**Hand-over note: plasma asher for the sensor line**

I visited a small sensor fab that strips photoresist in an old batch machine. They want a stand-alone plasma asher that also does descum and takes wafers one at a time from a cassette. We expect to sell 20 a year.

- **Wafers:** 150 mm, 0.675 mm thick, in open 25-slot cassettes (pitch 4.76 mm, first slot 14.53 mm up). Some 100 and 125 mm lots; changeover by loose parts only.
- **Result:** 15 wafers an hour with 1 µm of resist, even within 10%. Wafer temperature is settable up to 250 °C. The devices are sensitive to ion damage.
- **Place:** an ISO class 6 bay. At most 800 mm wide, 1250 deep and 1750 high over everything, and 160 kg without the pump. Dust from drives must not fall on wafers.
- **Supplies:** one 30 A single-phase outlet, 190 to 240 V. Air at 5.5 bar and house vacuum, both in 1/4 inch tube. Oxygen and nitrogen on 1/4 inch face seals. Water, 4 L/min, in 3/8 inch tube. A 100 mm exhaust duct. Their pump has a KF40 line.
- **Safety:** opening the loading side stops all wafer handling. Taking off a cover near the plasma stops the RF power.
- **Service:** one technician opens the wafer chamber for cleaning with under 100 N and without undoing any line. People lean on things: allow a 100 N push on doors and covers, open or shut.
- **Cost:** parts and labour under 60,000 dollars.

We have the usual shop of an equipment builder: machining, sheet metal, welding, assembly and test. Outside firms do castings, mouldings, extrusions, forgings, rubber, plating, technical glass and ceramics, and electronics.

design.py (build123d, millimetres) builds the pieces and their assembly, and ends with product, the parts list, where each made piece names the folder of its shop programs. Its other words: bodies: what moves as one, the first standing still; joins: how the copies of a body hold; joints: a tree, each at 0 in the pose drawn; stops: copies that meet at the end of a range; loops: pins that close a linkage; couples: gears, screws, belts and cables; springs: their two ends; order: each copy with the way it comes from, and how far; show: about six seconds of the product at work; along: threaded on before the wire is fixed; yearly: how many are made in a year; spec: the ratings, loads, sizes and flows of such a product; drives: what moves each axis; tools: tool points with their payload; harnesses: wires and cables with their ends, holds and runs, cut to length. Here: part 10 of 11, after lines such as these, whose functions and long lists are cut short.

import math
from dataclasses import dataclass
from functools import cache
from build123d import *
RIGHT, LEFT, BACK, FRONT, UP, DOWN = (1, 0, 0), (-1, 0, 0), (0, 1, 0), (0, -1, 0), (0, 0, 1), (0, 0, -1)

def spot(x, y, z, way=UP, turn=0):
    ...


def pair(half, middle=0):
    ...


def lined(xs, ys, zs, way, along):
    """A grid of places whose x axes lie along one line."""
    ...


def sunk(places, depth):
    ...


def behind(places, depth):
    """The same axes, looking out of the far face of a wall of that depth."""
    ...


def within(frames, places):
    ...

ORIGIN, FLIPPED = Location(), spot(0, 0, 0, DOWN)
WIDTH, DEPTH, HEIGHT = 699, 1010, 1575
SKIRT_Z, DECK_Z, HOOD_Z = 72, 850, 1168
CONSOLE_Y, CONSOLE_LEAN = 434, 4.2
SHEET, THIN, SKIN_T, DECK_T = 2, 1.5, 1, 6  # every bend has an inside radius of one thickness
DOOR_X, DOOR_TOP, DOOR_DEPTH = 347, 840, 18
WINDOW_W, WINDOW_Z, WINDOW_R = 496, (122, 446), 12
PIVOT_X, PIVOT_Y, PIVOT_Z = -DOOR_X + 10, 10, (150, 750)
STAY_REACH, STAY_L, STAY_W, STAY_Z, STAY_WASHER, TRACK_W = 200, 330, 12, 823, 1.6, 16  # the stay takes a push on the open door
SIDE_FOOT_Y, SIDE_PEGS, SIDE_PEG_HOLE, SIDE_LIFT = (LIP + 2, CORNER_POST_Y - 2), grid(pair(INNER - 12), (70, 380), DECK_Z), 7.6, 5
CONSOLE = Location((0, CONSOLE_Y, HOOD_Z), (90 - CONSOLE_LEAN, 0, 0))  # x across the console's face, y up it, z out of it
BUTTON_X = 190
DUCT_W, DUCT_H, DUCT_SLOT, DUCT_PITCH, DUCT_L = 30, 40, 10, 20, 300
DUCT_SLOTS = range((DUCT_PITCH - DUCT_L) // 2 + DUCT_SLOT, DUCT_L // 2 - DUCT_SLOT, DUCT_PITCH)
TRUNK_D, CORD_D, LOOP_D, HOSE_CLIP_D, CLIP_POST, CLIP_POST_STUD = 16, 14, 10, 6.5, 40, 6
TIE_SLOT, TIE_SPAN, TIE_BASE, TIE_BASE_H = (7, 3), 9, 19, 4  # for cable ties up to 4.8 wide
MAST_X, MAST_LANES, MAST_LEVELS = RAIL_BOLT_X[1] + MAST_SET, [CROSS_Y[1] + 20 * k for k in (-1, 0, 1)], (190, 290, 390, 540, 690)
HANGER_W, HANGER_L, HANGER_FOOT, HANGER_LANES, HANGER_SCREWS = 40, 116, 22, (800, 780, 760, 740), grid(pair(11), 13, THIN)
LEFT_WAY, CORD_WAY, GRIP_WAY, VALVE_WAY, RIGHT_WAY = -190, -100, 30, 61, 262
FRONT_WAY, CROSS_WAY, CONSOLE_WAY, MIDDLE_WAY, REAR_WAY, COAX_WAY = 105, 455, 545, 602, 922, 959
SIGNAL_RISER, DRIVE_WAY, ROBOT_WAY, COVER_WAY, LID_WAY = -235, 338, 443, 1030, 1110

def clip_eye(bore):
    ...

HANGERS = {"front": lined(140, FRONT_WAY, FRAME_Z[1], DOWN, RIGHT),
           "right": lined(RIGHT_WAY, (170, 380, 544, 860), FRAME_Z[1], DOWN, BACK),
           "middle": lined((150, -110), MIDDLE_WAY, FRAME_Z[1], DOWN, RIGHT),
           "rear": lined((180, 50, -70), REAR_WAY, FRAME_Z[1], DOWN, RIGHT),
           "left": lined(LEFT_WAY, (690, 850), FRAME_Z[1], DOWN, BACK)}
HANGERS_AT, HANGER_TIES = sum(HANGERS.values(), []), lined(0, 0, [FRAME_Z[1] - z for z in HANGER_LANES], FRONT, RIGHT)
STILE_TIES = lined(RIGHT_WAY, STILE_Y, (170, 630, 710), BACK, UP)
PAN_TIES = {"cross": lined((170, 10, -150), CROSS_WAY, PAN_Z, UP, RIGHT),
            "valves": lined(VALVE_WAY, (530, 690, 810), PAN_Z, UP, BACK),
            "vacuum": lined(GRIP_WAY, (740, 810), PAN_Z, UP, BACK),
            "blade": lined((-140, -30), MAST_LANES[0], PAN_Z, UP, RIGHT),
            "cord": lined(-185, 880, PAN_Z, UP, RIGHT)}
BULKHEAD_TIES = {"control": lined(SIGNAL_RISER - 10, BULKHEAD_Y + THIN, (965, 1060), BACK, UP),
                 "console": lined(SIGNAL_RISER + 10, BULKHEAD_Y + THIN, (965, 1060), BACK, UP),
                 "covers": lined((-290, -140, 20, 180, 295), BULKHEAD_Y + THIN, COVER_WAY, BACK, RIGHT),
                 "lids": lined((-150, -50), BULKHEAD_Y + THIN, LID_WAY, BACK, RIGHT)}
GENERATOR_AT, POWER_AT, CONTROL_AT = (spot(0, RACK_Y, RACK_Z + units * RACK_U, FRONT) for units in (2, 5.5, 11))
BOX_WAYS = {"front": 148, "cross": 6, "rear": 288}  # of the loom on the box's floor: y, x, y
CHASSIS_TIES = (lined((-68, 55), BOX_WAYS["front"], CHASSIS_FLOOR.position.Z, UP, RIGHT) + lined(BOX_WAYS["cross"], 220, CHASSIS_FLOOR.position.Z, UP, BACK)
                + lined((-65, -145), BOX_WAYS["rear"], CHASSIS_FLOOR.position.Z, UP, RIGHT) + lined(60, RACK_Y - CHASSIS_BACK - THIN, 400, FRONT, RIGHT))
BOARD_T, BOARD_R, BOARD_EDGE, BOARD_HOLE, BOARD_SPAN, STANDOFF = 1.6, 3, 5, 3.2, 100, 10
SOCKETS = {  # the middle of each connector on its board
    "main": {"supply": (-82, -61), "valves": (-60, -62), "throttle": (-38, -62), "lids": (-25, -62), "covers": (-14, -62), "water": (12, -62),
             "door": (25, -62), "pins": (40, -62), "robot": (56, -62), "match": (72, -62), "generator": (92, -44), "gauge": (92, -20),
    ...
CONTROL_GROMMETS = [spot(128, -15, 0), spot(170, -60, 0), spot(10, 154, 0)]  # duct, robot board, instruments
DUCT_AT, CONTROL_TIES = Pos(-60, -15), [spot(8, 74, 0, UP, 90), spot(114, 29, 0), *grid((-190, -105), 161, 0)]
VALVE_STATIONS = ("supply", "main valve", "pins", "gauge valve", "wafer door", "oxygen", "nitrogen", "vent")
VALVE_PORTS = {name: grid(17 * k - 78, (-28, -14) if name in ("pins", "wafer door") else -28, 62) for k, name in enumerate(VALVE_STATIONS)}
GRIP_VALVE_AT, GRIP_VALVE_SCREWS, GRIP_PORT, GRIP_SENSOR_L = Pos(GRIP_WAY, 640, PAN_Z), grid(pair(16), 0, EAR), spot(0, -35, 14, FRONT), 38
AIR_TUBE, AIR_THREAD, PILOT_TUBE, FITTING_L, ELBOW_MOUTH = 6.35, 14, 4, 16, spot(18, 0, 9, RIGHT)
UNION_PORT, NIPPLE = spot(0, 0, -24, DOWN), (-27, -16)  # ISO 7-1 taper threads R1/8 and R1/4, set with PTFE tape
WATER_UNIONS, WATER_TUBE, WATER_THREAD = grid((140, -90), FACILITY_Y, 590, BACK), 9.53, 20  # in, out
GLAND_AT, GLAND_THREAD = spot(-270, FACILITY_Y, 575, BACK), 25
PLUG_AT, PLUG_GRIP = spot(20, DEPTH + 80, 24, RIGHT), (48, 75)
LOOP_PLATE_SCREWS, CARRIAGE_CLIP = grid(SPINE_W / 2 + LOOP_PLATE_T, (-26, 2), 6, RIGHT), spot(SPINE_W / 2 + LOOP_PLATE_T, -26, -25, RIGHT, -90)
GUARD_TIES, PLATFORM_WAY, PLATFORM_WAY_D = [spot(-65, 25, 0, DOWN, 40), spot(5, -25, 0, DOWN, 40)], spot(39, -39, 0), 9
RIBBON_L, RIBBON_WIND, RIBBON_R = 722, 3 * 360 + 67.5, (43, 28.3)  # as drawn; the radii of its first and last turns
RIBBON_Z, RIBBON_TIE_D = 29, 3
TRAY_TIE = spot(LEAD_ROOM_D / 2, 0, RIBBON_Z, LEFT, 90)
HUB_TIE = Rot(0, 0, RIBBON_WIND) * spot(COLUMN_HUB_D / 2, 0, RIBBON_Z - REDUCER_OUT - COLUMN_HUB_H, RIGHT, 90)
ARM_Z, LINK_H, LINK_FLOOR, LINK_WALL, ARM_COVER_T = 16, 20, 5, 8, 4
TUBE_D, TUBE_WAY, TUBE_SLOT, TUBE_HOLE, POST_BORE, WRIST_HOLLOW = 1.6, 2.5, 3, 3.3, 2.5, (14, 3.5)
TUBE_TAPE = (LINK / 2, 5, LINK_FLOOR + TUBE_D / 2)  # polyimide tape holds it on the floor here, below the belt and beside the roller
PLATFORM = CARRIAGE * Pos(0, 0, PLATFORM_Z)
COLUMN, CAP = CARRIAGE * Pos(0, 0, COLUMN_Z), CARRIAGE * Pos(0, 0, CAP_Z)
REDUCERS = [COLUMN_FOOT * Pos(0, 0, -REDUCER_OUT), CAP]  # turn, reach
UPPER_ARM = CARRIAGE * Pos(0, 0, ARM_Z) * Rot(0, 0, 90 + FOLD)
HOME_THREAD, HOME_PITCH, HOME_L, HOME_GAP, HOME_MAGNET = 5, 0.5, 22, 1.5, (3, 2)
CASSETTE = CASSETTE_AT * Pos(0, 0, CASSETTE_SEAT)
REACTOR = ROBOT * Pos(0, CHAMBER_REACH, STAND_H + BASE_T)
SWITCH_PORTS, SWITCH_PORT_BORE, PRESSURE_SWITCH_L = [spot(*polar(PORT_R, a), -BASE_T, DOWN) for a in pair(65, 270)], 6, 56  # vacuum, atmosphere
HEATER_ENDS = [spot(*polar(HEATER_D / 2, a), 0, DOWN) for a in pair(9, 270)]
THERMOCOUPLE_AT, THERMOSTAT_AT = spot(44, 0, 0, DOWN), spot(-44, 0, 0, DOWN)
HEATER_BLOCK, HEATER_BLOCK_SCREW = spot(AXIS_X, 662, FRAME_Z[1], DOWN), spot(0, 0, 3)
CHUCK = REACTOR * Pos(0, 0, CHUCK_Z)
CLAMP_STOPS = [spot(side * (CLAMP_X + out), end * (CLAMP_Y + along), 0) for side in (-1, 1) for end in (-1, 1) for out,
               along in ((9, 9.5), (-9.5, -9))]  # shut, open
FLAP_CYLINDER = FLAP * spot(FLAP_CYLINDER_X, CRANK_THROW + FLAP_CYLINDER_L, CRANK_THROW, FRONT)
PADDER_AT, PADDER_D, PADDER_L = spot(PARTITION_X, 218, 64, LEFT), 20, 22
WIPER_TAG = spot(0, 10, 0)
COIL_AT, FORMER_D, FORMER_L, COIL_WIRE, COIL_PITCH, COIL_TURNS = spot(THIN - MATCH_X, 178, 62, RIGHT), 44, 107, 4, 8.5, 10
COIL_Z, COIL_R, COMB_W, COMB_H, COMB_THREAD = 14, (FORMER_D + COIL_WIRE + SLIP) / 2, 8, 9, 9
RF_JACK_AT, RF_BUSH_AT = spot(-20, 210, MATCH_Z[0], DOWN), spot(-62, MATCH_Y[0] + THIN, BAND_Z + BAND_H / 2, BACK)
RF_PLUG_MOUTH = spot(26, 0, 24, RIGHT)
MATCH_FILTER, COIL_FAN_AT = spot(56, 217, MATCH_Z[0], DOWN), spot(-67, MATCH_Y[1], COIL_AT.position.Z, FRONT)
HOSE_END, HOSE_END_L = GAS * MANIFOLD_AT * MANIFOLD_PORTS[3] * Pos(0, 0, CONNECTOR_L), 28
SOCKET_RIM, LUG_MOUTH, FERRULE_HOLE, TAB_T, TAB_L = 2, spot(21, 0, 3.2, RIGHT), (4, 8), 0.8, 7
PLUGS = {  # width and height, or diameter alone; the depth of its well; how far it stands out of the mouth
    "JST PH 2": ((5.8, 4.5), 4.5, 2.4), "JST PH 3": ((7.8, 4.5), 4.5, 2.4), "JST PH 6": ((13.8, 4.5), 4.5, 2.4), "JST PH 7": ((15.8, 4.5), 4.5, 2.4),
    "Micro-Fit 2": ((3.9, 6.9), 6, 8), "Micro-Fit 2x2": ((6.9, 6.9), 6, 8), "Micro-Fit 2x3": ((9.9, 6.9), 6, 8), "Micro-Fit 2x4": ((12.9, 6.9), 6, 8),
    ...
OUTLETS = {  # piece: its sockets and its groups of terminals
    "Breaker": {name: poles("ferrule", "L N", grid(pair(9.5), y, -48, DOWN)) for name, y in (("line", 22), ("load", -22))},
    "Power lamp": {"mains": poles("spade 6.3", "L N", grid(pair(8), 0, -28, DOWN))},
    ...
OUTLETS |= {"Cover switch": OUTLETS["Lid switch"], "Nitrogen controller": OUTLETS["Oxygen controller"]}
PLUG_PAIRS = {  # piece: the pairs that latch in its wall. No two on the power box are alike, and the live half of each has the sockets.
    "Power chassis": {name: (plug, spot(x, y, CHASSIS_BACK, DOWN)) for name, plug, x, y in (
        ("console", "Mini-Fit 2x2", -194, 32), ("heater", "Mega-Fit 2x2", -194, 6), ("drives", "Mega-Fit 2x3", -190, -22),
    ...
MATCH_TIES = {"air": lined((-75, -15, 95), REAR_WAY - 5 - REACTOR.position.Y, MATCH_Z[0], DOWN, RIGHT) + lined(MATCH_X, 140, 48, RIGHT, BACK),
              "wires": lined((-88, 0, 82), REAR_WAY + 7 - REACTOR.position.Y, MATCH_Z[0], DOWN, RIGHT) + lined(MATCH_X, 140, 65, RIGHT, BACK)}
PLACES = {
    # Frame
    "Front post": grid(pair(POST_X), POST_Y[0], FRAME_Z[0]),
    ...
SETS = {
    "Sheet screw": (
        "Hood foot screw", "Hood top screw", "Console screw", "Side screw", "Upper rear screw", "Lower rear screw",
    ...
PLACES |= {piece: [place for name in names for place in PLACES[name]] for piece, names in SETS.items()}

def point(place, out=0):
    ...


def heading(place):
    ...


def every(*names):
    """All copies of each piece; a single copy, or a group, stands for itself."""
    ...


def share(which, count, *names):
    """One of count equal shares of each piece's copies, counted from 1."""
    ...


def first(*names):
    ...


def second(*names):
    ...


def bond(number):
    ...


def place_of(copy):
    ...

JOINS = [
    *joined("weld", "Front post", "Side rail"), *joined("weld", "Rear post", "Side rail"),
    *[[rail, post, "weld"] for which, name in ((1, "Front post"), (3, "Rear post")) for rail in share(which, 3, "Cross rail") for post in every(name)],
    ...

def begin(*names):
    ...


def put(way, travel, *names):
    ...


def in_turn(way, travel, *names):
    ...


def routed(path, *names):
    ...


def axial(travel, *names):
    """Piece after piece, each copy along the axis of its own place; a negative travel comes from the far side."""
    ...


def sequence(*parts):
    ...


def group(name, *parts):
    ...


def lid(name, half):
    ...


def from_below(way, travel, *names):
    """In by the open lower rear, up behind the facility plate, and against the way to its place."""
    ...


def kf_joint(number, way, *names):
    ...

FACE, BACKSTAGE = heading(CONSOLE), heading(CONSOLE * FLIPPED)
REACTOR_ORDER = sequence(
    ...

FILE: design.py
    group("chamber", begin("Chamber body"), in_turn(DOWN, 90, "Diffuser", "Baffle ring", "Showerhead", "Baffle retainer", "Baffle screw"),
          in_turn(LEFT, 20, "Tilt leaf", *bond(5)), axial(25, "Tilt leaf screw", "Jar stud"), in_turn(UP, 30, "Jar cushion", "Jar seal", "Bell jar"),
          in_turn(UP, 180, "Earth band", "@electrode"), axial(36, "Band spring", "Band screw"), put(RIGHT, 30, "Earth strap"), axial(18, "Band nut"),
          in_turn(UP, 180, "Jar post", "Jar pad", "Jar retainer", "Jar screw"),
          group("wafer door", begin("Wafer door"), put(BACK, 10, "Door seal"), put(FRONT, 20, *first("Float ring")), put(FRONT, 20, "Door carrier"),
                put(FRONT, 20, *second("Float ring")), axial(20, "Float screw"), put(BACK, 20, "Door shaft"), axial(20, "Wafer door screw"),
                put(LEFT, 30, "Door bearing-1"), in_turn(RIGHT, 40, "Door bearing-2", "Door crank"), axial(25, "Crank pin")),
          put(FRONT, 30, "@wafer door"), axial(35, "Door bearing screw"),
          group("door cylinder", begin("Door cylinder body", "Door cylinder rod"), in_turn(FRONT, 25, "Rod nut", "Rod end"),
                axial(20, *second("Speed controller"))),
          in_turn(RIGHT, 40, "Cylinder spacer", "@door cylinder", "Cylinder pivot", "Rod pivot"),
          in_turn(BACK, 120, "@match box", "Match screw", "Strap screw"), routed([(0, -8, 0), (0, 0, 150)], "Strap nut"),
          routed([(5, 0, 5), (0, 120, 0)], "@coil"), put(BACK, 30, "@match cover"), axial(20, "Former screw", "Match cover screw"),
          put(UP, 200, "@shield"), axial(20, "Shield screw"), put(UP, 20, "Gas cap", "Gas cap seal"), axial(200, "Tilt pin"),
          put(FRONT, 30, "Tilt block-1"), put(BACK, 30, "Tilt block-2")),
    put(UP, 80, "@chamber"), axial(30, "Tilt block screw"), put(BACK, 120, "Strut stud"), put(BACK, 120, "Strut tube", "Strut rod"),
    put(BACK, 120, "Strut pivot"), axial(15, "Chamber tie base", "Coax post", "Coax clip", "Coax clip screw"),
    put(LEFT, 40, *first("Swing clamp")), put(RIGHT, 40, *second("Swing clamp")), axial(35, "Clamp bolt"),
    group("spool", begin("Spool tube"), put(FRONT, 20, "KF stub-2"), put(BACK, 20, "KF stub-3")),
    kf_joint(1, DOWN, "Throttle body", "Throttle vane"), kf_joint(2, DOWN, "Vacuum elbow"), kf_joint(3, BACK, "@spool"),
    from_below(FRONT, 30, "Drip tray"), axial(20, "Drip tray screw"),
    group("gas panel", begin("Gas manifold"), axial(20, "Manifold plug", "Gas connector"),
          put(BACK, 25, *share(1, 4, "Line union")), put(BACK, 25, "Gas valve"),
          put(BACK, 25, *share(2, 4, "Line union")), put(BACK, 25, "Oxygen controller", "Nitrogen controller"),
          in_turn(BACK, 25, "Check valve", "Vent union", "Bleed valve"),
          put(BACK, 25, *share(3, 4, "Line union")), put(BACK, 25, "Gas filter"),
          put(BACK, 25, *share(4, 4, "Line union")), put(BACK, 25, "Gas inlet"),
          put(BACK, 460, "Gas plate"), put(RIGHT, 130, "Valve shim"), axial(40, "Inlet nut", "Gas valve screw", "Gas foot screw", *every("Tube fitting")[:3])),
    in_turn(UP, 40, "Gas plate spacer", "@gas panel", "Gas plate screw", "Hose end"))

RACK_ORDER = sequence(
    group("control panel", begin("Control panel"), axial(-20, "Board standoff"),
          axial(20, "Control grommet", "Main board", "Robot board", "Distribution board", "Board screw", "Duct clinch nut", "Short duct-1"),
          axial(20, "Duct screw", "Short duct cover-1")),
    group("power chassis", begin("Power chassis"), axial(10, "Chassis clinch nut", *second("Earth clinch nut")),
          axial(20, "Mains inlet", "Mains inlet screw"), in_turn(FRONT, 20, "Earth lug-4", every("Earth screw")[2]),
          in_turn(BACK, 20, "Earth lug-3", "Earth nut-3"),
          put(UP, 130, "DIN rail", "Supply", "Heater relay"),
          axial(130, "Switchgear screw", "Contactor", "Safety relay"), in_turn(UP, 130, *every("Terminal", "Earth terminal", "Fuse terminal"))),
    group("power box", begin("Power panel"), axial(15, "Chassis stud", *every("Short handle")[:2]), axial(15, "Short handle screw"), axial(-20, "Breaker"),
          axial(40, "Breaker screw", "Power lamp"), put(FRONT, 100, "Controller case", "Controller display", "Controller keys"),
          in_turn(BACK, 100, "Controller clamp", "@power chassis"), axial(15, "Chassis nut"), put(UP, 40, "Power lid"), axial(15, "Power lid screw")),
    group("generator", begin("Generator case", "Generator keypad", "Generator display", "Generator keys", "Generator grilles"),
          put(DOWN, 20, "Generator tray"), put(UP, 20, "Generator angle"), axial(10, "Tray clinch nut", "Angle clinch nut", "Generator screw"),
          axial(20, "Generator panel", "Generator face screw", "Long handle", "Long handle screw", "RF plug-1")),
    routed([(0, -20, 0), (-25, 0, 0), (0, -80, 0)], "@control panel"), in_turn(FRONT, 480, "@power box", "@generator"), axial(20, "Rack screw"))

COVER_ORDER = sequence(
    group("bulkhead", begin("Bulkhead"), axial(15, "Bulkhead clinch nut", *every("Cover switch")[:2]),
          axial(15, "Cover switch screw"), axial(15, *second("Switch nut")),
          axial(15, "Small grommet", "Bulkhead post", "Bulkhead clip", "Bulkhead clip screw")),
    put(UP, 380, "@bulkhead"), axial(15, "Bulkhead screw", "Side peg", "Cover switch-3"), axial(15, "Rear switch screw"),
    group("hood", begin("Hood"), axial(15, "Hood clinch nut", "Lid switch", "Switch screw", *first("Switch nut")),
          axial(15, "Hood tie base", "Hood clip", "Hood clip screw")), put(UP, 380, "@hood"),
    routed([(0, 0, 16), (0, 30, 0), (WIDTH, 0, 0)], "Hood foot screw"), axial(15, "Hood top screw"),
    group("left post", begin("Left corner post"), axial(10, *first("Corner clinch nut"))), put(LEFT, 40, "@left post"),
    group("right post", begin("Right corner post"), axial(10, *second("Corner clinch nut"))), put(RIGHT, 40, "@right post"), axial(10, "Corner screw"),
    group("console", begin("Console"), axial(10, "Console clinch nut", "Screen bar"), in_turn(BACKSTAGE, 15, *bond(1)),
          put(BACKSTAGE, 60, "Screen case", "Screen glass"),
          axial(60, "Screen clamp", "Screen screw"), put(FACE, 40, "Stop body", "Stop head"), in_turn(BACKSTAGE, 40, "Stop nut", "Stop contacts"),
          put(FACE, 50, *first("Button body", "Button cap")), put(FACE, 50, *second("Button body", "Button cap")), axial(40, "Button nut"),
          axial(10, "Console tie base", "Screen tie base")),
    put(UP, 60, "@console"), axial(15, "Console screw"),
    group("left side", begin("Left upper side"), put(RIGHT, 30, "Cover magnet-1")),
    group("right side", begin("Right upper side"), put(LEFT, 30, "Cover magnet-2")),
    *[routed([(0, 0, SIDE_LIFT), (out, 0, 0)], side) for out, side in ((-30, "@left side"), (30, "@right side"))], axial(15, "Side screw"),
    group("upper rear", begin("Upper rear panel"), axial(15, "Exhaust clinch nut", "Exhaust collar", "Exhaust screw", "Cover magnet-3")),
    in_turn(BACK, 200, "@upper rear", "Lower rear panel"), axial(15, "Upper rear screw", "Lower rear screw"),
    group("main valve", begin("Main valve body", "Main valve actuator", "Main valve poppet"), put(BACK, 40, "Pipe rest-1"), put(FRONT, 70, "Pipe rest-2"),
          axial(50, "Pipe rest bolt")),
    kf_joint(4, BACK, "@main valve"), axial(25, "Pipe rest screw", "Water fitting-3"), axial(30, "Access panel", "Access screw", "Recessed pull"),
    group("door", begin("Door"), put(BACK, 30, "Door lug"), put(FRONT, 50, "Latch housing", "Latch slider")),
    in_turn(FRONT, 60, "Door stay", "Stay washer"), axial(20, "Door pivot-4"), routed([(-20, 0, 0), (0, -60, 0)], "@door"),
    routed([(0, 0, sum(WINDOW_Z) / 2 - STAY_Z), (0, -60, 0)], "Door pivot-3"),
    *[routed([(0, 0, 20), (DOOR_X, 0, 0), (0, 0, sum(WINDOW_Z) / 2 - z), (0, -60, 0)], pivot) for z, pivot in zip(PIVOT_Z, first("Door pivot"))],
    group("cassette", begin("Cassette"), put(heading(CASSETTE * spot(0, 0, 0, LEFT)), 150, *every("Wafer")[1:])), put(UP, 280, "@cassette"),
    routed([(0, 0, 30), (130, -135, 0), (0, 0, 200)], "Wafer-1"),
    lid("left lid", first), lid("right lid", second), in_turn(UP, 30, "Hinge pad", "@left lid", "@right lid", "Hinge screw"), put(BACK, 60, "Mains plug"))


# ---------------------------------------------------------------- Wiring: ends and holds

@dataclass
class Node:
    """An end or a hold. Free lengths start at it, along its axis; a tie's bundle lies on its face."""
    role: str
    entry: dict
    at: Vector = None
    axis: Vector = None
    face: tuple = (0, 0, 0)


NODES = {}
TERMINAL_REACH = {"ferrule": 5, "fork": 11, "ring": 11, "spade": 12, "screw": 2, "solder": 1, "weld": 1}
UNITS = {
    "main breaker": "Breaker-1", "RF breaker": "Breaker-2", "heater breaker": "Breaker-3", "control breaker": "Breaker-4", "lamp": "Power lamp-1",
    "controller": "Controller case-1", "contactor": "Contactor-1", "safety relay": "Safety relay-1", "line": "Terminal-1", "neutral": "Terminal-2",
    "earth": "Earth terminal-1", "line fuse": "Fuse terminal-1", "neutral fuse": "Fuse terminal-2", "supply": "Supply-1", "heater relay": "Heater relay-1",
    "inlet": "Mains inlet-1", "generator": "Generator case-1", "computer": "Computer-1", "valve bank": "Valve bank-1", "grip valve": "Grip valve-1",
    "lift drive": "Servo drive-1", "turn drive": "Servo drive-2", "reach drive": "Servo drive-3", "grip sensor": "Grip sensor-1", "flow": "Flow switch-1",
    "lift": "Lift servo case-1", "turn": "Arm servo case-1", "reach": "Arm servo case-2", "front lid": "Lid switch-1", "rear lid": "Lid switch-2",
    "cabinet fan": "Fan frame-1", "source fan": "Fan frame-2", "coil fan": "Coil fan frame-1", "screen": "Screen case-1", "stop": "Stop contacts-1",
    "left cover": "Cover switch-1", "right cover": "Cover switch-2", "rear cover": "Cover switch-3", "on": "Button body-1", "off": "Button body-2",
    "block": "Heater terminal-1", "cut-out": "Thermostat-1", "pin": "Pin cylinder body-1", "load": "Stepper case-1", "tune": "Stepper case-2",
    "throttle": "Throttle body-1", "gauge": "Gauge-1", "oxygen": "Oxygen controller-1", "nitrogen": "Nitrogen controller-1",
}
BOARD_REFS = {  # from J1 on; the programming headers stay free
    "main": "supply - computer valves throttle lids covers water door pins vacuum atmosphere generator gauge oxygen nitrogen robot match",
    "robot": "supply link - lift turn reach brake vacuum homes", "distribution": "supply main robot match computer screen fan", "match": "supply - load tune"}
JST_H, MICRO_FIT_H, SCREW_PLUG_H, D_SUB_H = 9.5, 16.5, 16.5, 3.5  # over the board; the D-sub's low plug goes down into its shell
SIDE_HOOD = (14, 7.5)  # an angled plug's cable leaves this much nearer to the socket, and this far to one side
AXES, GASES = ("lift", "turn", "reach"), VALVE_STATIONS[-3:]
CABINET_OPEN = every("Console screw")[-1]  # all units are in; the sides, the rear panels and the door are still off


def xyz(vector):
    return [round(c, 2) + 0 for c in vector]


def end(name, on, by, place, **more):
    out = place.z_axis.direction
    reach = 0 if "drawn" in more else PLUGS[by][2] if by in PLUGS else TERMINAL_REACH.get(by.split()[0], 0)
    entry = {"by": by, "at": point(place), "along" if by in ("strip", "splice") else "out": heading(place), "row": xyz(place.x_axis.direction)}
    NODES[name] = Node("ends", ({"on": on} if on else {}) | entry | more, place.position + out * reach, out)


def angled(name, way, back, aside):
    node = NODES[name]
    node.entry["exit"] = list(way)
    node.at, node.axis = node.at - node.axis * back + Vector(way) * aside, Vector(way)


def terminals(name, on, by, places):
    """Poles side by side. Their wires part just before them."""
    one, middle = next(iter(places.values())), sum((place.position for place in places.values()), Vector()) / len(places)
    flat = by.split()[0] in ("fork", "ring")
    frame = Plane(middle, *(axis.direction for axis in ((one.z_axis, one.x_axis) if flat else (one.x_axis, one.z_axis)))).location
    end(name, on, by, frame, pins={pin: point(place) for pin, place in places.items()})
    NODES[name].at += one.z_axis.direction * 2 * flat


def holds(name, places, how, *hosts):
    for k, place in enumerate(places):
        host = every(*hosts)[k % len(every(*hosts))]
        axis = place.y_axis if how == "by" else place.x_axis
        NODES[f"{name}{k + 1}"] = Node("holds", {how: host}, place.position, axis.direction, heading(place) if how == "tie" else (0, 0, 0))


def name_sockets():
    for unit, copy in UNITS.items():
        for socket, (kind, where) in OUTLETS[copy.rsplit("-", 1)[0]].items():
            if kind in PLUGS:
                end(f"{unit} {socket}", copy, kind, place_of(copy) * where)
            else:
                terminals(f"{unit} {socket}", copy, kind, {pin: place_of(copy) * place for pin, place in where.items()})
    for piece, pairs in PLUG_PAIRS.items():
        for name, (kind, where) in pairs.items():
            for half, way in (("outer", ORIGIN), ("inner", FLIPPED)):
                end(f"{half} {name}", f"{piece}-1", kind, PLACES[piece][0] * where * way)
    for board, sockets in SOCKETS.items():
        copy = f"{board.capitalize()} board-1"
        for socket, (x, y) in sockets.items():
            place = place_of(copy) * Pos(x, y, BOARD_T + (MICRO_FIT_H if board == "main" and socket in ("throttle", "vacuum", "atmosphere") else JST_H))
            entry = {"board": copy, "ref": f"J{BOARD_REFS[board].split().index(socket) + 1}"}
            NODES[f"{board} {socket}"] = Node("ends", entry, place.position, place.z_axis.direction)
    NODES["main throttle"].at += Vector(DOWN)  # its latch puts its pins off the middle
    for name, way in [("main supply", DOWN), ("robot supply", LEFT), *[(f"distribution {socket}", UP) for socket in SOCKETS["distribution"]]]:
        angled(name, way, JST_H - SCREW_PLUG_H, SIDE_HOOD[1])
        NODES[name].entry["keyed"] = "coding keys and labels"
    end("main computer", "Main board-1", "D-sub 25", PLACES["Main board"][0] * spot(*SOCKETS["main"]["computer"], BOARD_T + D_SUB_H, UP, 90),
        fitted_in_place=True)
    angled("main computer", LEFT, *SIDE_HOOD)
    angled("gauge signal", FRONT, *SIDE_HOOD)
    for half, way in (("outer", RIGHT), ("inner", LEFT)):
        end(f"{half} chamber", None, "Micro-Fit 2x6", lined(12, REAR_WAY + 5, HANGER_LANES[2], way, UP)[0])
    for name in ("Vacuum switch", "Atmosphere switch"):
        end(name.lower(), f"{name}-1", "M8 3", PLACES[name][0] * Pos(0, 0, PRESSURE_SWITCH_L))
    end("filter", "Match filter-1", "M8 4", REACTOR * MATCH_FILTER * Pos(0, 0, 10))
    for name in ("reach motor", "reach encoder"):
        NODES[name].entry["fitted_in_place"] = True  # the contacts pass the column's base, then go into their housings
    for name in ("pin reeds", "vacuum switch", "atmosphere switch", "oxygen signal", "nitrogen signal", "match load", "match tune",
                 *[f"{axis} drive {socket}" for axis in AXES for socket in OUTLETS["Servo drive"]]):
        NODES[name].entry["keyed"] = "a label and a colour ring on plug and socket"

def name_terminals():
    for name, lug, host in zip(("skin lug", "frame lug", "outer box lug", "inner box lug"), every("Earth lug"),
                               every("Right skin", "Facility plate", "Power chassis", "Power chassis")):
        end(name, host, "ring M5", place_of(lug) * LUG_MOUTH, drawn=lug)
    for name, lug, screw in zip(("console lug", "base lug", "deck lug", "hinge lug", "body lug", "second deck lug", "chuck lug"),
                                every("Bond lug", "Chuck earth lug"), every("Bond screw", "Chuck earth screw")):
        end(name, screw, "ring M4", place_of(lug) * LUG_MOUTH, drawn=lug)
    end("wall plug", "Mains plug-1", "screw", PLUG_AT * FLIPPED, fitted_in_place=True)
    for pin, place in OUTLETS["Heater terminal"]["hot"][1].items():
        end(f"block {pin}", "Heater terminal-1", "screw", HEATER_BLOCK * place)
    for k, place in enumerate(within(CHUCK, sunk(HEATER_ENDS, -30))):
        end(f"heater {k + 1}", "Heater-1", "weld", place)
    for name, host, plug in zip(("generator RF", "match RF"), every("Generator case", "RF jack"), every("RF plug")):
        end(name, plug, "solder", place_of(plug) * RF_PLUG_MOUTH)
    for name, copy, length in zip(("keyboard", "mouse", "first USB", "second USB"), every("Round socket", "Flat socket"), (18, 18, 20, 20)):
        end(name, copy, "lead", *behind([place_of(copy)], length))
    for axis, copy in zip(AXES, every("Home switch")):
        end(f"{axis} home", copy, "lead", *behind([place_of(copy)], HOME_L))
    end("thermocouple", "Thermocouple-1", "lead", CHUCK * THERMOCOUPLE_AT * Pos(0, 0, 40))
    for name, z in (("shut reed", 34), ("open reed", 59)):
        end(name, "Door cylinder body-1", "lead", FLAP_CYLINDER * spot(13.5, 0, z, RIGHT))
    for name, copy, place in (
            ("jack", "RF jack-1", spot(0, 0, -14, DOWN)), ("jack side", "RF jack-1", spot(0, 1.5, -12, BACK)), ("padder", "Padder-1", spot(0, 0, PADDER_L + 6)),
            ("load stator", "Capacitor stator-1", spot(26, -23, -35, RIGHT)), ("tune stator", "Tune capacitor stator-1", spot(23, 23, -92, DOWN)),
            ("tune output", "Tune capacitor stator-1", spot(19.5, -26.5, -77, FRONT)), ("coil end", "Match coil-1", spot(COIL_R, 0, 0, FRONT)),
            ("coil start", "Match coil-1", spot(COIL_R, 0, COIL_PITCH * COIL_TURNS, BACK))):
        end(name, copy, "solder", place_of(copy) * place)
    for name, last in (("coil start", "Comb screw"), ("coil end", "Comb screw"), ("tune output", "Coupling set screw")):
        NODES[name].entry["after"] = every(last)[-1]  # soldered on the bench
    end("filter pins", "Match filter-1", "solder", REACTOR * MATCH_FILTER * spot(0, 0, -8, DOWN), pitch=2)
    end("electrode", "Electrode band-1", "solder", REACTOR * RF_BUSH_AT * Pos(0, 0, -20))
    for name, stator, screw in zip(("load", "tune"), every("Capacitor stator", "Tune capacitor stator"), every("Capacitor screw")[3::4]):
        end(f"{name} wiper", stator, "solder", place_of(stator) * WIPER_TAG * spot(0, TAB_T / 2, 4.5, BACK))
        terminals(f"{name} earth", screw, "ring M3", {"1": place_of(screw) * Rot(0, 0, 90)})
    for name, place in (
            ("console", CONSOLE * spot(BUTTON_X + 50, 165, -SHEET - TIE_BASE_H - HOSE_CLIP_D / 2, BACK)), ("lid", spot(0, 360, HOOD_Z - 9, FRONT)),
            ("duct", CONTROL_AT * DUCT_AT * spot(105, 0, DUCT_H / 2 + 5, RIGHT)), ("servo", CONTROL_AT * CONTROL_GROMMETS[1] * Pos(0, 0, 6)),
            ("instrument", CONTROL_AT * CONTROL_GROMMETS[2] * Pos(0, -5, 6))):
        end(f"{name} strip", None, "strip", place)
    end("home splice", None, "splice", spot(30 - MAST_X, MAST_LANES[1], ROBOT_WAY, RIGHT))
    end("carriage strip", None, "strip", PLATFORM * CARRIAGE_CLIP * clip_eye(LOOP_D) * spot(0, 14, 0, BACK), body="carriage")
    end("ribbon splice", None, "splice", PLATFORM * PLATFORM_WAY * Pos(0, 0, -22), body="carriage")


def name_fittings():
    ports = {f"{name} port {k + 1}": ("Valve bank-1", port) for name, ports in VALVE_PORTS.items() for k, port in enumerate(ports)}
    ports |= {f"{name} pilot": (copy, Pos(0, 0, FITTING_L)) for name, copy in zip((*GASES, "gauge valve"), every("Tube fitting"))}
    ports |= {name: (copy, ELBOW_MOUTH) for name, copy in zip(("pins down", "pins up", "door open", "door shut"), every("Speed controller"))}
    ports |= {"regulator": ("Air regulator-1", spot(0, 0, -85, DOWN)), "vacuum union": ("Air union-1", UNION_PORT), "inner union": ("Air union-2", UNION_PORT),
              "outer union": ("Air union-2", Pos(0, 0, 12)), "actuator": ("Main valve actuator-1", Pos(0, 0, 219)),
              "grip inlet": ("Grip valve-1", Rot(0, 0, 180) * GRIP_PORT), "grip outlet": ("Grip sensor-1", Pos(0, 0, GRIP_SENSOR_L)),
              "blade": ("Wrist fitting-1", Pos(0, 0, 7)), "manifold": ("Hose end-1", Pos(0, 0, HOSE_END_L)), "gas cap": ("Gas cap-1", spot(26, 0, 5, RIGHT))}
    ports |= {"water in": ("Water union-1", UNION_PORT * Pos(0, 0, -15)), "water out": ("Flow switch-1", spot(0, 0, -75, DOWN)),
              "base out": ("Water fitting-1", Pos(0, 0, 5)), "base in": ("Water fitting-2", Pos(0, 0, 5))}  # pushed home to their stops
    for name, (copy, port) in ports.items():
        end(name, copy, "fitting", place_of(copy) * port)


def on_ribbon(share):
    """A place on the flat cable's spiral, from its outer end."""
    radius, turn = RIBBON_R[0] + (RIBBON_R[1] - RIBBON_R[0]) * share, RIBBON_WIND * share
    return REDUCERS[0] * Rot(0, 0, turn) * Pos(radius, 0, RIBBON_Z)


def name_holds():
    """On a hanger the lanes are A to D from the top, and E to H under its foot. On a mast they are A to C outside and D to F inside, from the front."""
    for way, frames in HANGERS.items():
        for lane, place in zip("ABCDEFGH", HANGER_TIES + behind(HANGER_TIES, THIN)):
            holds(f"{way} {lane}", within(frames, [place]), "tie", *[f"Cable hanger-{HANGERS_AT.index(frame) + 1}" for frame in frames])
    for name, mast, out in zip(("left", "right"), every("Cable mast"), (LEFT, RIGHT)):
        for outer, inner, y in zip("ABC", "DEF", MAST_LANES):
            places = lined(out[0] * MAST_X, y, MAST_LEVELS, out, UP)
            holds(f"{name} mast {outer}", places, "tie", mast)
            holds(f"{name} mast {inner}", behind(places, THIN), "tie", mast)
    for name, host, frame, table in (("pan", "Floor pan", ORIGIN, PAN_TIES), ("bulkhead", "Bulkhead", ORIGIN, BULKHEAD_TIES),
                                     ("match", "Match box", REACTOR, MATCH_TIES)):
        for way, places in table.items():
            holds(f"{name} {way} ", within(frame, places), "tie", host)
    holds("box ", CHASSIS_TIES, "tie", "Power chassis")
    holds("stile ", STILE_TIES, "tie", "Rack frame")
    holds("panel ", within(CONTROL_AT, CONTROL_TIES), "tie", "Control panel")
    holds("guard ", within(PLACES["Belt guard"], GUARD_TIES), "tie", "Belt guard")
    for name in SETS["Tie base"]:
        holds(name.lower().removesuffix("tie base"), sunk(PLACES[name], -TIE_BASE_H), "tie", name)
    for name, bore in {"Trunk clip": TRUNK_D, "Cord clip": CORD_D, "Loop clip": LOOP_D, **dict.fromkeys(SETS["Hose clip"], HOSE_CLIP_D)}.items():
        holds(f"{name.lower()} ", within(PLACES[name], [clip_eye(bore)]), "by", name)
    holds("gland ", [GLAND_AT * spot(0, 0, 14, FRONT)], "by", "Cable gland")
    holds("bush ", within(PLACES["Tube bush"], [spot(0, 0, -LINK_FLOOR / 2, FRONT)]), "by", "Tube bush")
    holds("liner ", within(PLACES["Elbow bush"] + PLACES["Wrist bush"], [spot(0, 0, 2, FRONT)]), "by", "Elbow bush", "Wrist bush")
    holds("ribbon ", [REDUCERS[0] * TRAY_TIE, COLUMN * HUB_TIE], "tie", "Lead tray", "Column base")
    NODES["ribbon 2"].entry["after"] = "Home magnet-2"  # on the bench, before the cable is wound
    NODES["ribbon 1"].entry["after"] = every("Lead tray screw")[0]
    tape = UPPER_ARM * Pos(*TUBE_TAPE)
    NODES["tape"] = Node("holds", {"by": "tape", "on": "Upper arm-1", "after": "Upper arm belt-1"}, tape.position, tape.x_axis.direction)
    for name in ("ribbon 1", "ribbon 2"):
        NODES[name].entry["row"] = list(UP)


name_sockets()
name_terminals()
name_fittings()
name_holds()


# ---------------------------------------------------------------- Wiring: how a harness is written down
# A way names its ends and holds in turn, with the legs between them. A list in it is a branch from the node before; a number is a free length.
# A goal is a coordinate, or the name of the node whose coordinate is meant. The square corner before a node needs no leg of its own.

def slant(**goals):
    """One straight leg."""
    def leg(start):
        aims = [goals.get(axis, c) for axis, c in zip("xyz", start)]
        return Vector(*[tuple(NODES[aim].at)[k] if isinstance(aim, str) else aim for k, aim in enumerate(aims)])
    return (leg,)


def to(**goals):
    """A leg along each axis in turn."""
    return sum((slant(**{axis: goal}) for axis, goal in goals.items()), ())


def by(x=0, y=0, z=0):
    return (lambda start: start + Vector(x, y, z),)


def before(name, far):
    return (lambda start: NODES[name].at + NODES[name].axis * far,)


def through(frame, *points):
    return tuple(lambda start, where=where: (frame * Pos(*where)).position for where in points)


def fork(**goals):
    """A breakout at the end of one straight leg."""
    return {"leg": slant(**goals)}


def foot(node, of):
    return node.at + node.axis * (of - node.at).dot(node.axis)


def rounded_length(points, radius):
    legs = [b - a for a, b in zip(points, points[1:])]
    room = [leg.length / (1 if k in (0, len(legs) - 1) else 2) for k, leg in enumerate(legs)]
    length = sum(leg.length for leg in legs)
    for k, (a, b) in enumerate(zip(legs, legs[1:])):
        half = math.radians(a.get_angle(b)) / 2
        length -= 2 * min(radius * math.tan(half), *room[k:k + 2]) * (1 - half / math.tan(half)) if half else 0
    return length


class Harness:
    JOG, LIMP = 12, 6  # a smaller offset needs no corner; a thinner cable stays as it is bent

    def __init__(self, name, after=CABINET_OPEN):
        self.name, self.after, self.stretches, self.wires, self.cables, self.members, self.forks = name, after, [], [], [], [], 0
        HARNESSES.append(self)

    def way(self, start, *steps, **style):
        legs, length = (), None
        for step in steps:
            if isinstance(step, dict):
                self.forks += 1
                legs, step = legs + step["leg"], f"{self.name.lower()} breakout {self.forks}"
                NODES[step] = Node("holds", {})
            if isinstance(step, str):
                self.stretches.append((start, legs, step, length, style))
                start, legs, length = step, (), None
            elif isinstance(step, list):
                self.way(start, *step, **{word: value for word, value in style.items() if word != "duct"})
            elif isinstance(step, tuple):
                legs += step
            else:
                length = step
        return start

    def join(self, start, finish, stock, amps=0, nets="", near="", far=""):
        """Pins count from 1 unless they are given."""
        kind, across, bend = stock
        count = [str(k + 1) for k in range(len(nets.split()))]
        cores = [[net, a, b, colour_of(net, k), 0 if net == "PE" else amps]
                 for k, (net, a, b) in enumerate(zip(nets.split(), near.split() or count, far.split() or count))]
        if bend == WIRE_BEND:
            self.wires += [[net, f"{start}.{a}", f"{finish}.{b}", f"{kind} {colour}", load] for net, a, b, colour, load in cores]
        else:
            self.cables.append({"kind": kind, "d": across, "from": start, "to": finish} | ({"cores": cores} if cores else {"amps": amps} if amps else {}))
        self.members += [(start, finish, stock)] * (len(cores) if bend == WIRE_BEND else 1)

    def tailed(self, start, tail, strip, finish, stock, amps, nets, near="", far=""):
        """A cable whose jacket ends at the strip, from where its cores go on to the start."""
        taken = sum(len(cable["cores"]) for cable in self.cables if cable["from"] == strip)
        pins = " ".join(str(taken + k + 1) for k in range(len(nets.split())))
        self.join(start, strip, tail, amps, nets, near, pins)
        self.join(strip, finish, stock, amps, nets, pins, far)

    def beyond(self, name, behind_it):
        nexts = [b if a == name else a for a, _, b, *_ in self.stretches if name in (a, b)]
        return {name}.union(*[self.beyond(other, name) for other in nexts if other != behind_it])

    def bundle(self, a, b):
        """How thick the bundle between two nodes is, the radius of its bends, and whether it springs back or stays as it is dressed."""
        side = self.beyond(b, a)
        inside = [stock for start, finish, stock in self.members if (start in side) != (finish in side)]
        thick = math.hypot(*[across for _, across, _ in inside]) * (1.2 if inside[1:] else 1)
        springy = any(across > self.LIMP or "hose" in kind or "robot" in kind for kind, across, _ in inside)
        return thick, (1.3 if springy else 1.15) * max(0.7 * thick, *[across * bend for _, across, bend in inside]) + thick / 2, springy

    def corners(self, start, legs, finish):
        points = [start.at]
        for leg in legs:
            points.append(leg(points[-1]))
        if finish.at is None:
            finish.at = points.pop()
            finish.axis = (finish.at - points[-1]).normalized()
        elif finish.entry:
            if start.entry and not legs and abs(start.axis.dot(finish.axis)) < 0.5:
                points.append(foot(start, finish.at))
            corner = foot(finish, points[-1])
            if (points[1:] or not start.entry) and (corner - points[-1]).length > self.JOG:
                points.append(corner)
        return points + [finish.at]

    def listing(self):
        bundles = {(a, b): self.bundle(a, b) for a, _, b, *_ in self.stretches}
        nodes, runs = {name: NODES[name] for names in bundles for name in names}, []
        for name, node in nodes.items():
            if any(node.face):
                node.at += Vector(node.face) * max(thick for names, (thick, *_) in bundles.items() if name in names) / 2
        for a, legs, b, length, style in self.stretches:
            points = self.corners(NODES[a], legs, NODES[b])
            via = [a, length or round(rounded_length(points, bundles[a, b][1]) + 0.3), *map(xyz, points[1:-1]), b]
            run = {"via": via, "dressed": not (length or bundles[a, b][2])} | {word.replace("duct", "in"): value for word, value in style.items()}
            earlier = [other for other in runs if other["via"][-1] == a and other | {"via": via} == run]
            earlier[0]["via"].extend(via[1:]) if earlier else runs.append(run)
        return {"name": self.name, "after": self.after, "ends": {name: node.entry for name, node in nodes.items() if node.role == "ends"},
                "holds": {name: node.entry | {"at": xyz(node.at), "along": xyz(node.axis)} for name, node in nodes.items() if node.role == "holds"},
                "runs": runs, "wires": self.wires, "cables": self.cables}


def single(name, stock, *steps, after=CABINET_OPEN, amps=0, nets="", near="", far="", **style):
    """A harness of one wire, cable or hose."""
    harness = Harness(name, after)
    harness.way(*steps, **style)
    harness.join(steps[0], steps[-1], stock, amps, nets, near, far)


def colour_of(net, number):
    marked = [colour for start, colour in NET_COLOURS.items() if f"{net}_".startswith(start)]
    return (marked + [CORE_COLOURS[number]])[0]


# ---------------------------------------------------------------- Wiring: the harnesses
# Supplies
#   230 V, 30 A from the cord: inlet, main breaker, contactor, in 6 mm2. Where two wires share a clamp they share a twin ferrule.
#   230 V, 2 A from the control fuses through the stop button and OFF to ON, which latches the contactor, in 0.75 mm2.
#   230 V, 10 A from the RF breaker to the generator; its 600 W go by the coaxial cable to the match. All 10 A circuits are 1.5 mm2.
#   230 V, 10 A from the heater breaker through the solid state relay and the cut-out to the heater, 3.3 A.
#   230 V, 10 A from the control breaker to the temperature controller, the lamp, the 24 V supply and, through the safety relay, the servo drives.
#   24 V, 6 A from that supply to the distribution board, and by its fuses of 1 to 3 A to the other boards, computer, screen and three fans.
#   Air, 5.5 bar at the inlet: 4.8 bar from the filter regulator to the valve bank, 1.7 bar from the bank's regulator to the wafer door.
# Interlocks
#   Lid switches: both reeds of each go to the safety relay, in two channels that it compares. An open lid or a stuck reed drops it; two contacts
#   cut both lines of the drives' mains, and a third takes their enable and drops the brake by way of the main board.
#   Switches of both upper sides and the upper rear panel, water flow switch, the wafer door's reed switch and the vacuum switch:
#   in series with the relay that enables the generator, and with the gate of the oxygen valve. The gauge valve opens only under vacuum.
#   The atmosphere switch ends the venting and releases the wafer door, which then has 2.3 N on it at most.
# Earth
#   The cord's earth goes to its block, to the power box's stud, and on to the stud in the facility plate, which is welded to the frame.
#   Bonds go from the right skin to the deck, to the base plate, and across the tilt hinge to the chamber's body. All lug seats are masked.
#   Console, chuck, generator and drives are earthed by a core of their own cable. Screens end on the metal shell of the plug at the unit or drive.

WIRE_BEND, CABLE_BEND, DATA_BEND, SCREENED_BEND = 2, 3, 4, 5  # inner radius at rest, in diameters
NET_COLOURS = {"PE_": "green-yellow", "L_": "brown", "N_": "blue", "+": "red", "GND": "black"}
CORE_COLOURS = ("white", "violet", "orange", "yellow", "grey", "pink", "green", "tan")
# Wires, cables and hoses: kind, diameter, bend
FEED, MAINS, LATCHING, BOND, HOT, RF_LINK, RF_EARTH, AWG16, AWG20, AWG22, AWG24, AWG26, FLEX, FINE24, FINE26 = ((kind, across, WIRE_BEND) for kind, across in (
    ("6 mm2", 4.8), ("1.5 mm2", 3), ("0.75 mm2", 2.3), ("4 mm2 flex", 4.2), ("1.5 mm2 nickel mica", 3), ("AWG12 PTFE", 2.7), ("2.5 mm2 PTFE", 2.4),
    ("AWG16", 2.9), ("AWG20", 1.75), ("AWG22", 1.55), ("AWG24", 1.4), ("AWG26", 1.3), ("AWG24 flex", 1.4), ("AWG24 PTFE flex", 1), ("AWG26 PTFE flex", 0.9)))
AIR_HOSE, PILOT_HOSE, PFA_HOSE, WATER_HOSE, BLADE_HOSE = ((f"{kind} hose {across}x{bore}", across, CABLE_BEND) for kind, across, bore in (
    ("blue PU", AIR_TUBE, 4), ("blue PU", PILOT_TUBE, 2.5), ("white PFA", AIR_TUBE, 4), ("green PU", WATER_TUBE, 6.35), ("yellow PU", TUBE_D, 0.8)))
MAINS_CABLE, SENSOR_CABLE, SWITCH_LEAD = ("3x1.5 cable", 7.1, CABLE_BEND), ("3x0.22 grey cable", 3.6, CABLE_BEND), ("3x0.14 robot cable", 2.4, CABLE_BEND)
MOTOR_CABLE, ENCODER_CABLE = ("4x0.25 orange screened robot cable", 4, SCREENED_BEND), ("4x0.14 green screened twisted pair robot cable", 3.5, SCREENED_BEND)
USB_CABLE, THERMOCOUPLE_CABLE = ("USB cable", 4, DATA_BEND), ("2x0.22 yellow screened PTFE type K thermocouple cable", 3, SCREENED_BEND)
POLES, EARTHED = "L N", "L N PE"
HARNESSES = []


def screened(cores, across):
    return f"{cores}x0.22 grey screened cable", across, SCREENED_BEND


def wire_power_box():
    lid_off = every("Chassis nut")[-1]
    single("Inlet wires", FEED, "inlet poles", to(y=175), before("main breaker line", 22), "main breaker line",
           after=lid_off, amps=16, nets=POLES, near=POLES, far=POLES)
    feed = Harness("Contactor feed", lid_off)
    feed.way("main breaker load", *[[by(y=14), before(f"{pole} fuse in", 25), f"{pole} fuse in"] for pole in ("line", "neutral")], "contactor line")
    feed.join("main breaker load", "contactor line", FEED, 16, "L_MAIN N_MAIN", POLES, POLES)
    feed.join("main breaker load", "line fuse in", FEED, 0.1, "L_MAIN", "L")
    feed.join("main breaker load", "neutral fuse in", FEED, 0.1, "N_MAIN", "N")
    links, chain = Harness("Breaker feed", lid_off), ["contactor load", "RF breaker line", "heater breaker line", "control breaker line"]
    links.way(chain[0], to(y=285, x=-70), by(y=-45, z=25), to(y=175), before(chain[1], 35), chain[1], by(y=22), chain[2], by(y=22), chain[3])
    for start, finish, amps in zip(chain, chain[1:], (16, 9, 5)):
        links.join(start, finish, FEED, amps, "L_ON N_ON", POLES, POLES)
    earth = Harness("Box earth", lid_off)
    earth.way("inlet earth", "earth feed", to(z="inner box lug"), "inner box lug")
    earth.join("inlet earth", "earth feed", FEED, nets="PE")
    earth.join("inner box lug", "earth feed", FEED, nets="PE", far="2")

    loom = Harness("Box loom", lid_off)
    blocks = {name: [to(y=255, z=362), f"{name} taps"] for name in ("line", "neutral", "earth")}
    cross = loom.way("box 1", [to(x=-122), by(y=-26, z=35), to(z="lamp mains"), "lamp mains"], ["RF breaker load"],
                     fork(x=-31, z="box 3"), [fork(z=330), ["heater breaker load"], "safety relay mains"], fork(x=BOX_WAYS["cross"]))
    loom.way(cross, fork(x="control breaker load"), ["control breaker load"], "box 2", to(x="controller mains"), before("controller mains", 18),
             "controller mains")
    loom.way(cross, fork(y="heater relay load"), [by(4, 0, 22), "heater relay load"], "box 3", fork(y="supply mains"), ["supply mains"], to(y=BOX_WAYS["rear"]),
             fork(x="inner generator"), [fork(z=328), ["inner generator"], "safety relay drives"], fork(x=-44, z="box 4"), blocks["neutral"], "box 4",
             fork(x=-88), blocks["line"], fork(x="earth taps"), blocks["earth"], "box 5", to(x="inner console"),
             fork(z=340), ["inner drives"], ["line fuse out"], ["neutral fuse out"], fork(z="inner heater"), ["inner heater"],
             fork(z="inner console"), ["inner console"], fork(x="contactor latch"), ["contactor latch"], "contactor coil")
    loom.join("RF breaker load", "inner generator", MAINS, 6, "L_RF N_RF", POLES)
    loom.join("heater breaker load", "heater relay load", MAINS, 3.3, "L_HEATER", "L")
    loom.join("heater relay load", "inner heater", MAINS, 3.3, "L_HEAT", "2")
    loom.join("heater breaker load", "inner heater", MAINS, 3.3, "N_HEATER", "N", "2")
    for block, pole, coil, contact in (("line taps", "L", "A1", "13"), ("neutral taps", "N", "A2", "23")):
        for k, (unit, pin, amps) in enumerate((("control breaker load", pole, 5), ("supply mains", pole, 1.2), ("controller mains", pole, 0.1),
                                               ("lamp mains", pole, 0.01), ("safety relay mains", coil, 0.1), ("safety relay mains", contact, 3.6))):
            loom.join(block, unit, MAINS, amps, f"{pole}_CONTROL", str(k + 1), pin)
    loom.join("safety relay drives", "inner drives", MAINS, 3.6, "L_DRIVES N_DRIVES", "14 24")
    for k, (unit, pin) in enumerate((("inner generator", "3"), ("inner heater", "3"), ("inner drives", "3"), ("supply mains", "PE"))):
        loom.join("earth taps", unit, MAINS, 0, "PE", str(k + 1), pin)
    loom.join("earth taps", "inner console", LATCHING, 0, "PE", "5", "4")
    loom.join("line fuse out", "inner console", LATCHING, 0.1, "L_FUSED")
    loom.join("inner console", "contactor latch", LATCHING, 0.1, "RUN COIL", "2 3", "13 14")
    loom.join("contactor latch", "contactor coil", LATCHING, 0.1, "COIL", "14", "A1")
    loom.join("neutral fuse out", "contactor coil", LATCHING, 0.1, "N_FUSED", "1", "A2")

    low = Harness("Box 24 V", lid_off)
    low.way("safety relay signals", to(y="box 6"), fork(x=18), [to(y="supply output"), "supply output"], "box 6",
            [by(x=30), slant(x=105, y=298, z="inner lids"), "inner lids"],
            by(x=25), slant(x=115, y=290, z="inner supply"), fork(x="inner enable"), ["inner enable"], "inner supply")
    low.join("supply output", "inner supply", AWG16, 5.4, "+24V GND")
    low.join("safety relay signals", "inner lids", AWG22, 0.05, "S11 S12 S21 S22", "S11 S12 S21 S22")
    low.join("safety relay signals", "inner enable", AWG22, 0.5, "+24V LIDS", "33 34")
    single("Relay drive", AWG22, "controller output", "heater relay input", after=lid_off, amps=0.02, nets="+HEAT GND_HEAT", far="3 4", cover="twisted")
    single("Box thermocouple", THERMOCOUPLE_CABLE, "controller sensor", "inner sensor", after=lid_off, nets="K_PLUS K_MINUS")


def wire_mains():
    single("Mains cord", ("3x6 rubber cable", CORD_D, CABLE_BEND), "wall plug", slant(x=-120, z=CORD_D / 2), to(y=1205, x=150), to(y=1320, x="gland 1"),
           to(y="wall plug"), "gland 1", "pan cord 1", "cord clip 2", "cord clip 1", to(y=575), before("inlet cord", 70), "inlet cord", amps=16, nets=EARTHED)
    single("Generator cord", MAINS_CABLE, "outer generator", to(y=520, z="generator mains"), "generator mains", amps=6, nets="L_RF N_RF PE")
    drives, chain = Harness("Drive mains"), ["outer drives", *[f"{axis} drive mains" for axis in AXES]]
    drives.way(chain[0], by(y=40), slant(x=chain[1], y=470), chain[1], by(z=30), chain[2], by(z=30), chain[3])
    for start, finish, stock, amps in zip(chain, chain[1:], (MAINS_CABLE, MAINS, MAINS), (3.6, 2.4, 1.2)):
        drives.join(start, finish, stock, amps, "L_DRIVES N_DRIVES PE")

    loom = Harness("Mains loom")
    loom.way("left mast A4", to(z=385), fork(y=425), [before("outer console", 25), "outer console"], [before("outer heater", 25), "outer heater"],
             by(y=-30), before("outer box lug", 30), "outer box lug")
    loom.way("left mast A4", "left mast A5", to(z=HANGER_LANES[0]), fork(y=555),
             [by(y=70), before("left A1", -35), "left A1", "left A2", by(y=45), before("frame lug", 45), "frame lug"],
             [to(y="middle A2"), "middle A2", by(x=45), slant(x=-20, z="block cold"), "block cold"],
             slant(x=LEFT_WAY, y=MIDDLE_WAY), "bulkhead clip 1", "bulkhead clip 2", to(z=HOOD_Z + 15, y=CONSOLE_WAY), "hood clip 1", "hood clip 2",
             slant(x="console 1", z=HOOD_Z + 10), to(y=CONSOLE_Y + 12), "console 1", "console 2", "console strip", by(z=20),
             fork(x=220, y=520, z="off tabs"), ["off tabs"], fork(z="on tabs"), ["on tabs"], fork(z=1445), [slant(x=135, y=490), "console lug"],
             before("stop poles", 30), "stop poles")
    loom.join("outer box lug", "frame lug", FEED, nets="PE")
    loom.join("outer heater", "block cold", ("3x1.5 red silicone cable", *MAINS_CABLE[1:]), 3.3, "L_HEAT N_HEATER PE", far=EARTHED)
    loom.join("outer console", "console strip", ("4x0.75 cable", 6.4, CABLE_BEND), 0.1, "L_FUSED RUN COIL PE")
    loom.join("console strip", "stop poles", LATCHING, 0.1, "L_FUSED", "1", "11")
    loom.join("stop poles", "off tabs", LATCHING, 0.1, "L_ARMED", "12", "1")
    loom.join("off tabs", "on tabs", LATCHING, 0.1, "RUN", "2", "1")
    loom.join("console strip", "on tabs", LATCHING, 0.1, "RUN COIL", "2 3")
    loom.join("console strip", "console lug", LATCHING, 0, "PE", "4")

    hot = {"after": every("Base screw")[-1], "amps": 3.3}
    single("Heater line", HOT, "block L", by(y=18), to(x="cut-out in"), "cut-out in", nets="L_HEAT", **hot)
    single("Heater link", HOT, "cut-out out", by(z=-16), by(-12, -12), by(13, -22), "heater 1", nets="L_CUT", **hot)
    single("Heater neutral", HOT, "block N", "heater 2", nets="N_HEATER", **hot)
    single("Chuck earth", HOT, "block PE", by(y=16), by(38, 10, 14), by(y=65, z=10), slant(x=57, y=786, z=870), before("chuck lug", 11), "chuck lug",
           nets="PE", **hot)
    single("Deck bond", BOND, "skin lug", "skin 1", "skin 2", to(z=795, x="deck lug"), "deck lug", nets="PE")
    single("Base bond", BOND, "second deck lug", by(x=-34), by(z=34), slant(x="base lug", y=740), "base lug", nets="PE", after=hot["after"])
    single("Hinge bond", BOND, "hinge lug", 150, by(-8, 35, 5), by(-4, 15, 45), before("body lug", 35), "body lug", nets="PE")


def drop(plug):
    """From the way over the servo drives down to one of their plugs."""
    return [to(y=plug), before(plug, 25), plug]


def duct_taps():
    """Each plug's wires drop into the panel's duct by the nearest slot."""
    slots = [DUCT_AT.position.X + x for x in DUCT_SLOTS]
    plugs = [f"{board} {name}" for board in ("main", "distribution") for name, (_, y) in SOCKETS[board].items() if board != "main" or y < -60]
    nearest = {plug: min(slots, key=lambda x: abs(x - NODES[plug].at.X)) for plug in plugs}

    def tap_legs(plug):
        edge = pair(DUCT_W / 2, NODES["duct strip"].at.Z)[plug.startswith("main")]
        return [slant(y=28, z=edge)] if "exit" in NODES[plug].entry else [slant(y=NODES[plug].at.Y - 9, z=edge), before(plug, 9)]

    return [step for x in sorted(set(nearest.values()), reverse=True) for step in (fork(x=x), *[
        [*tap_legs(plug), plug] for plug in plugs if nearest[plug] == x])]
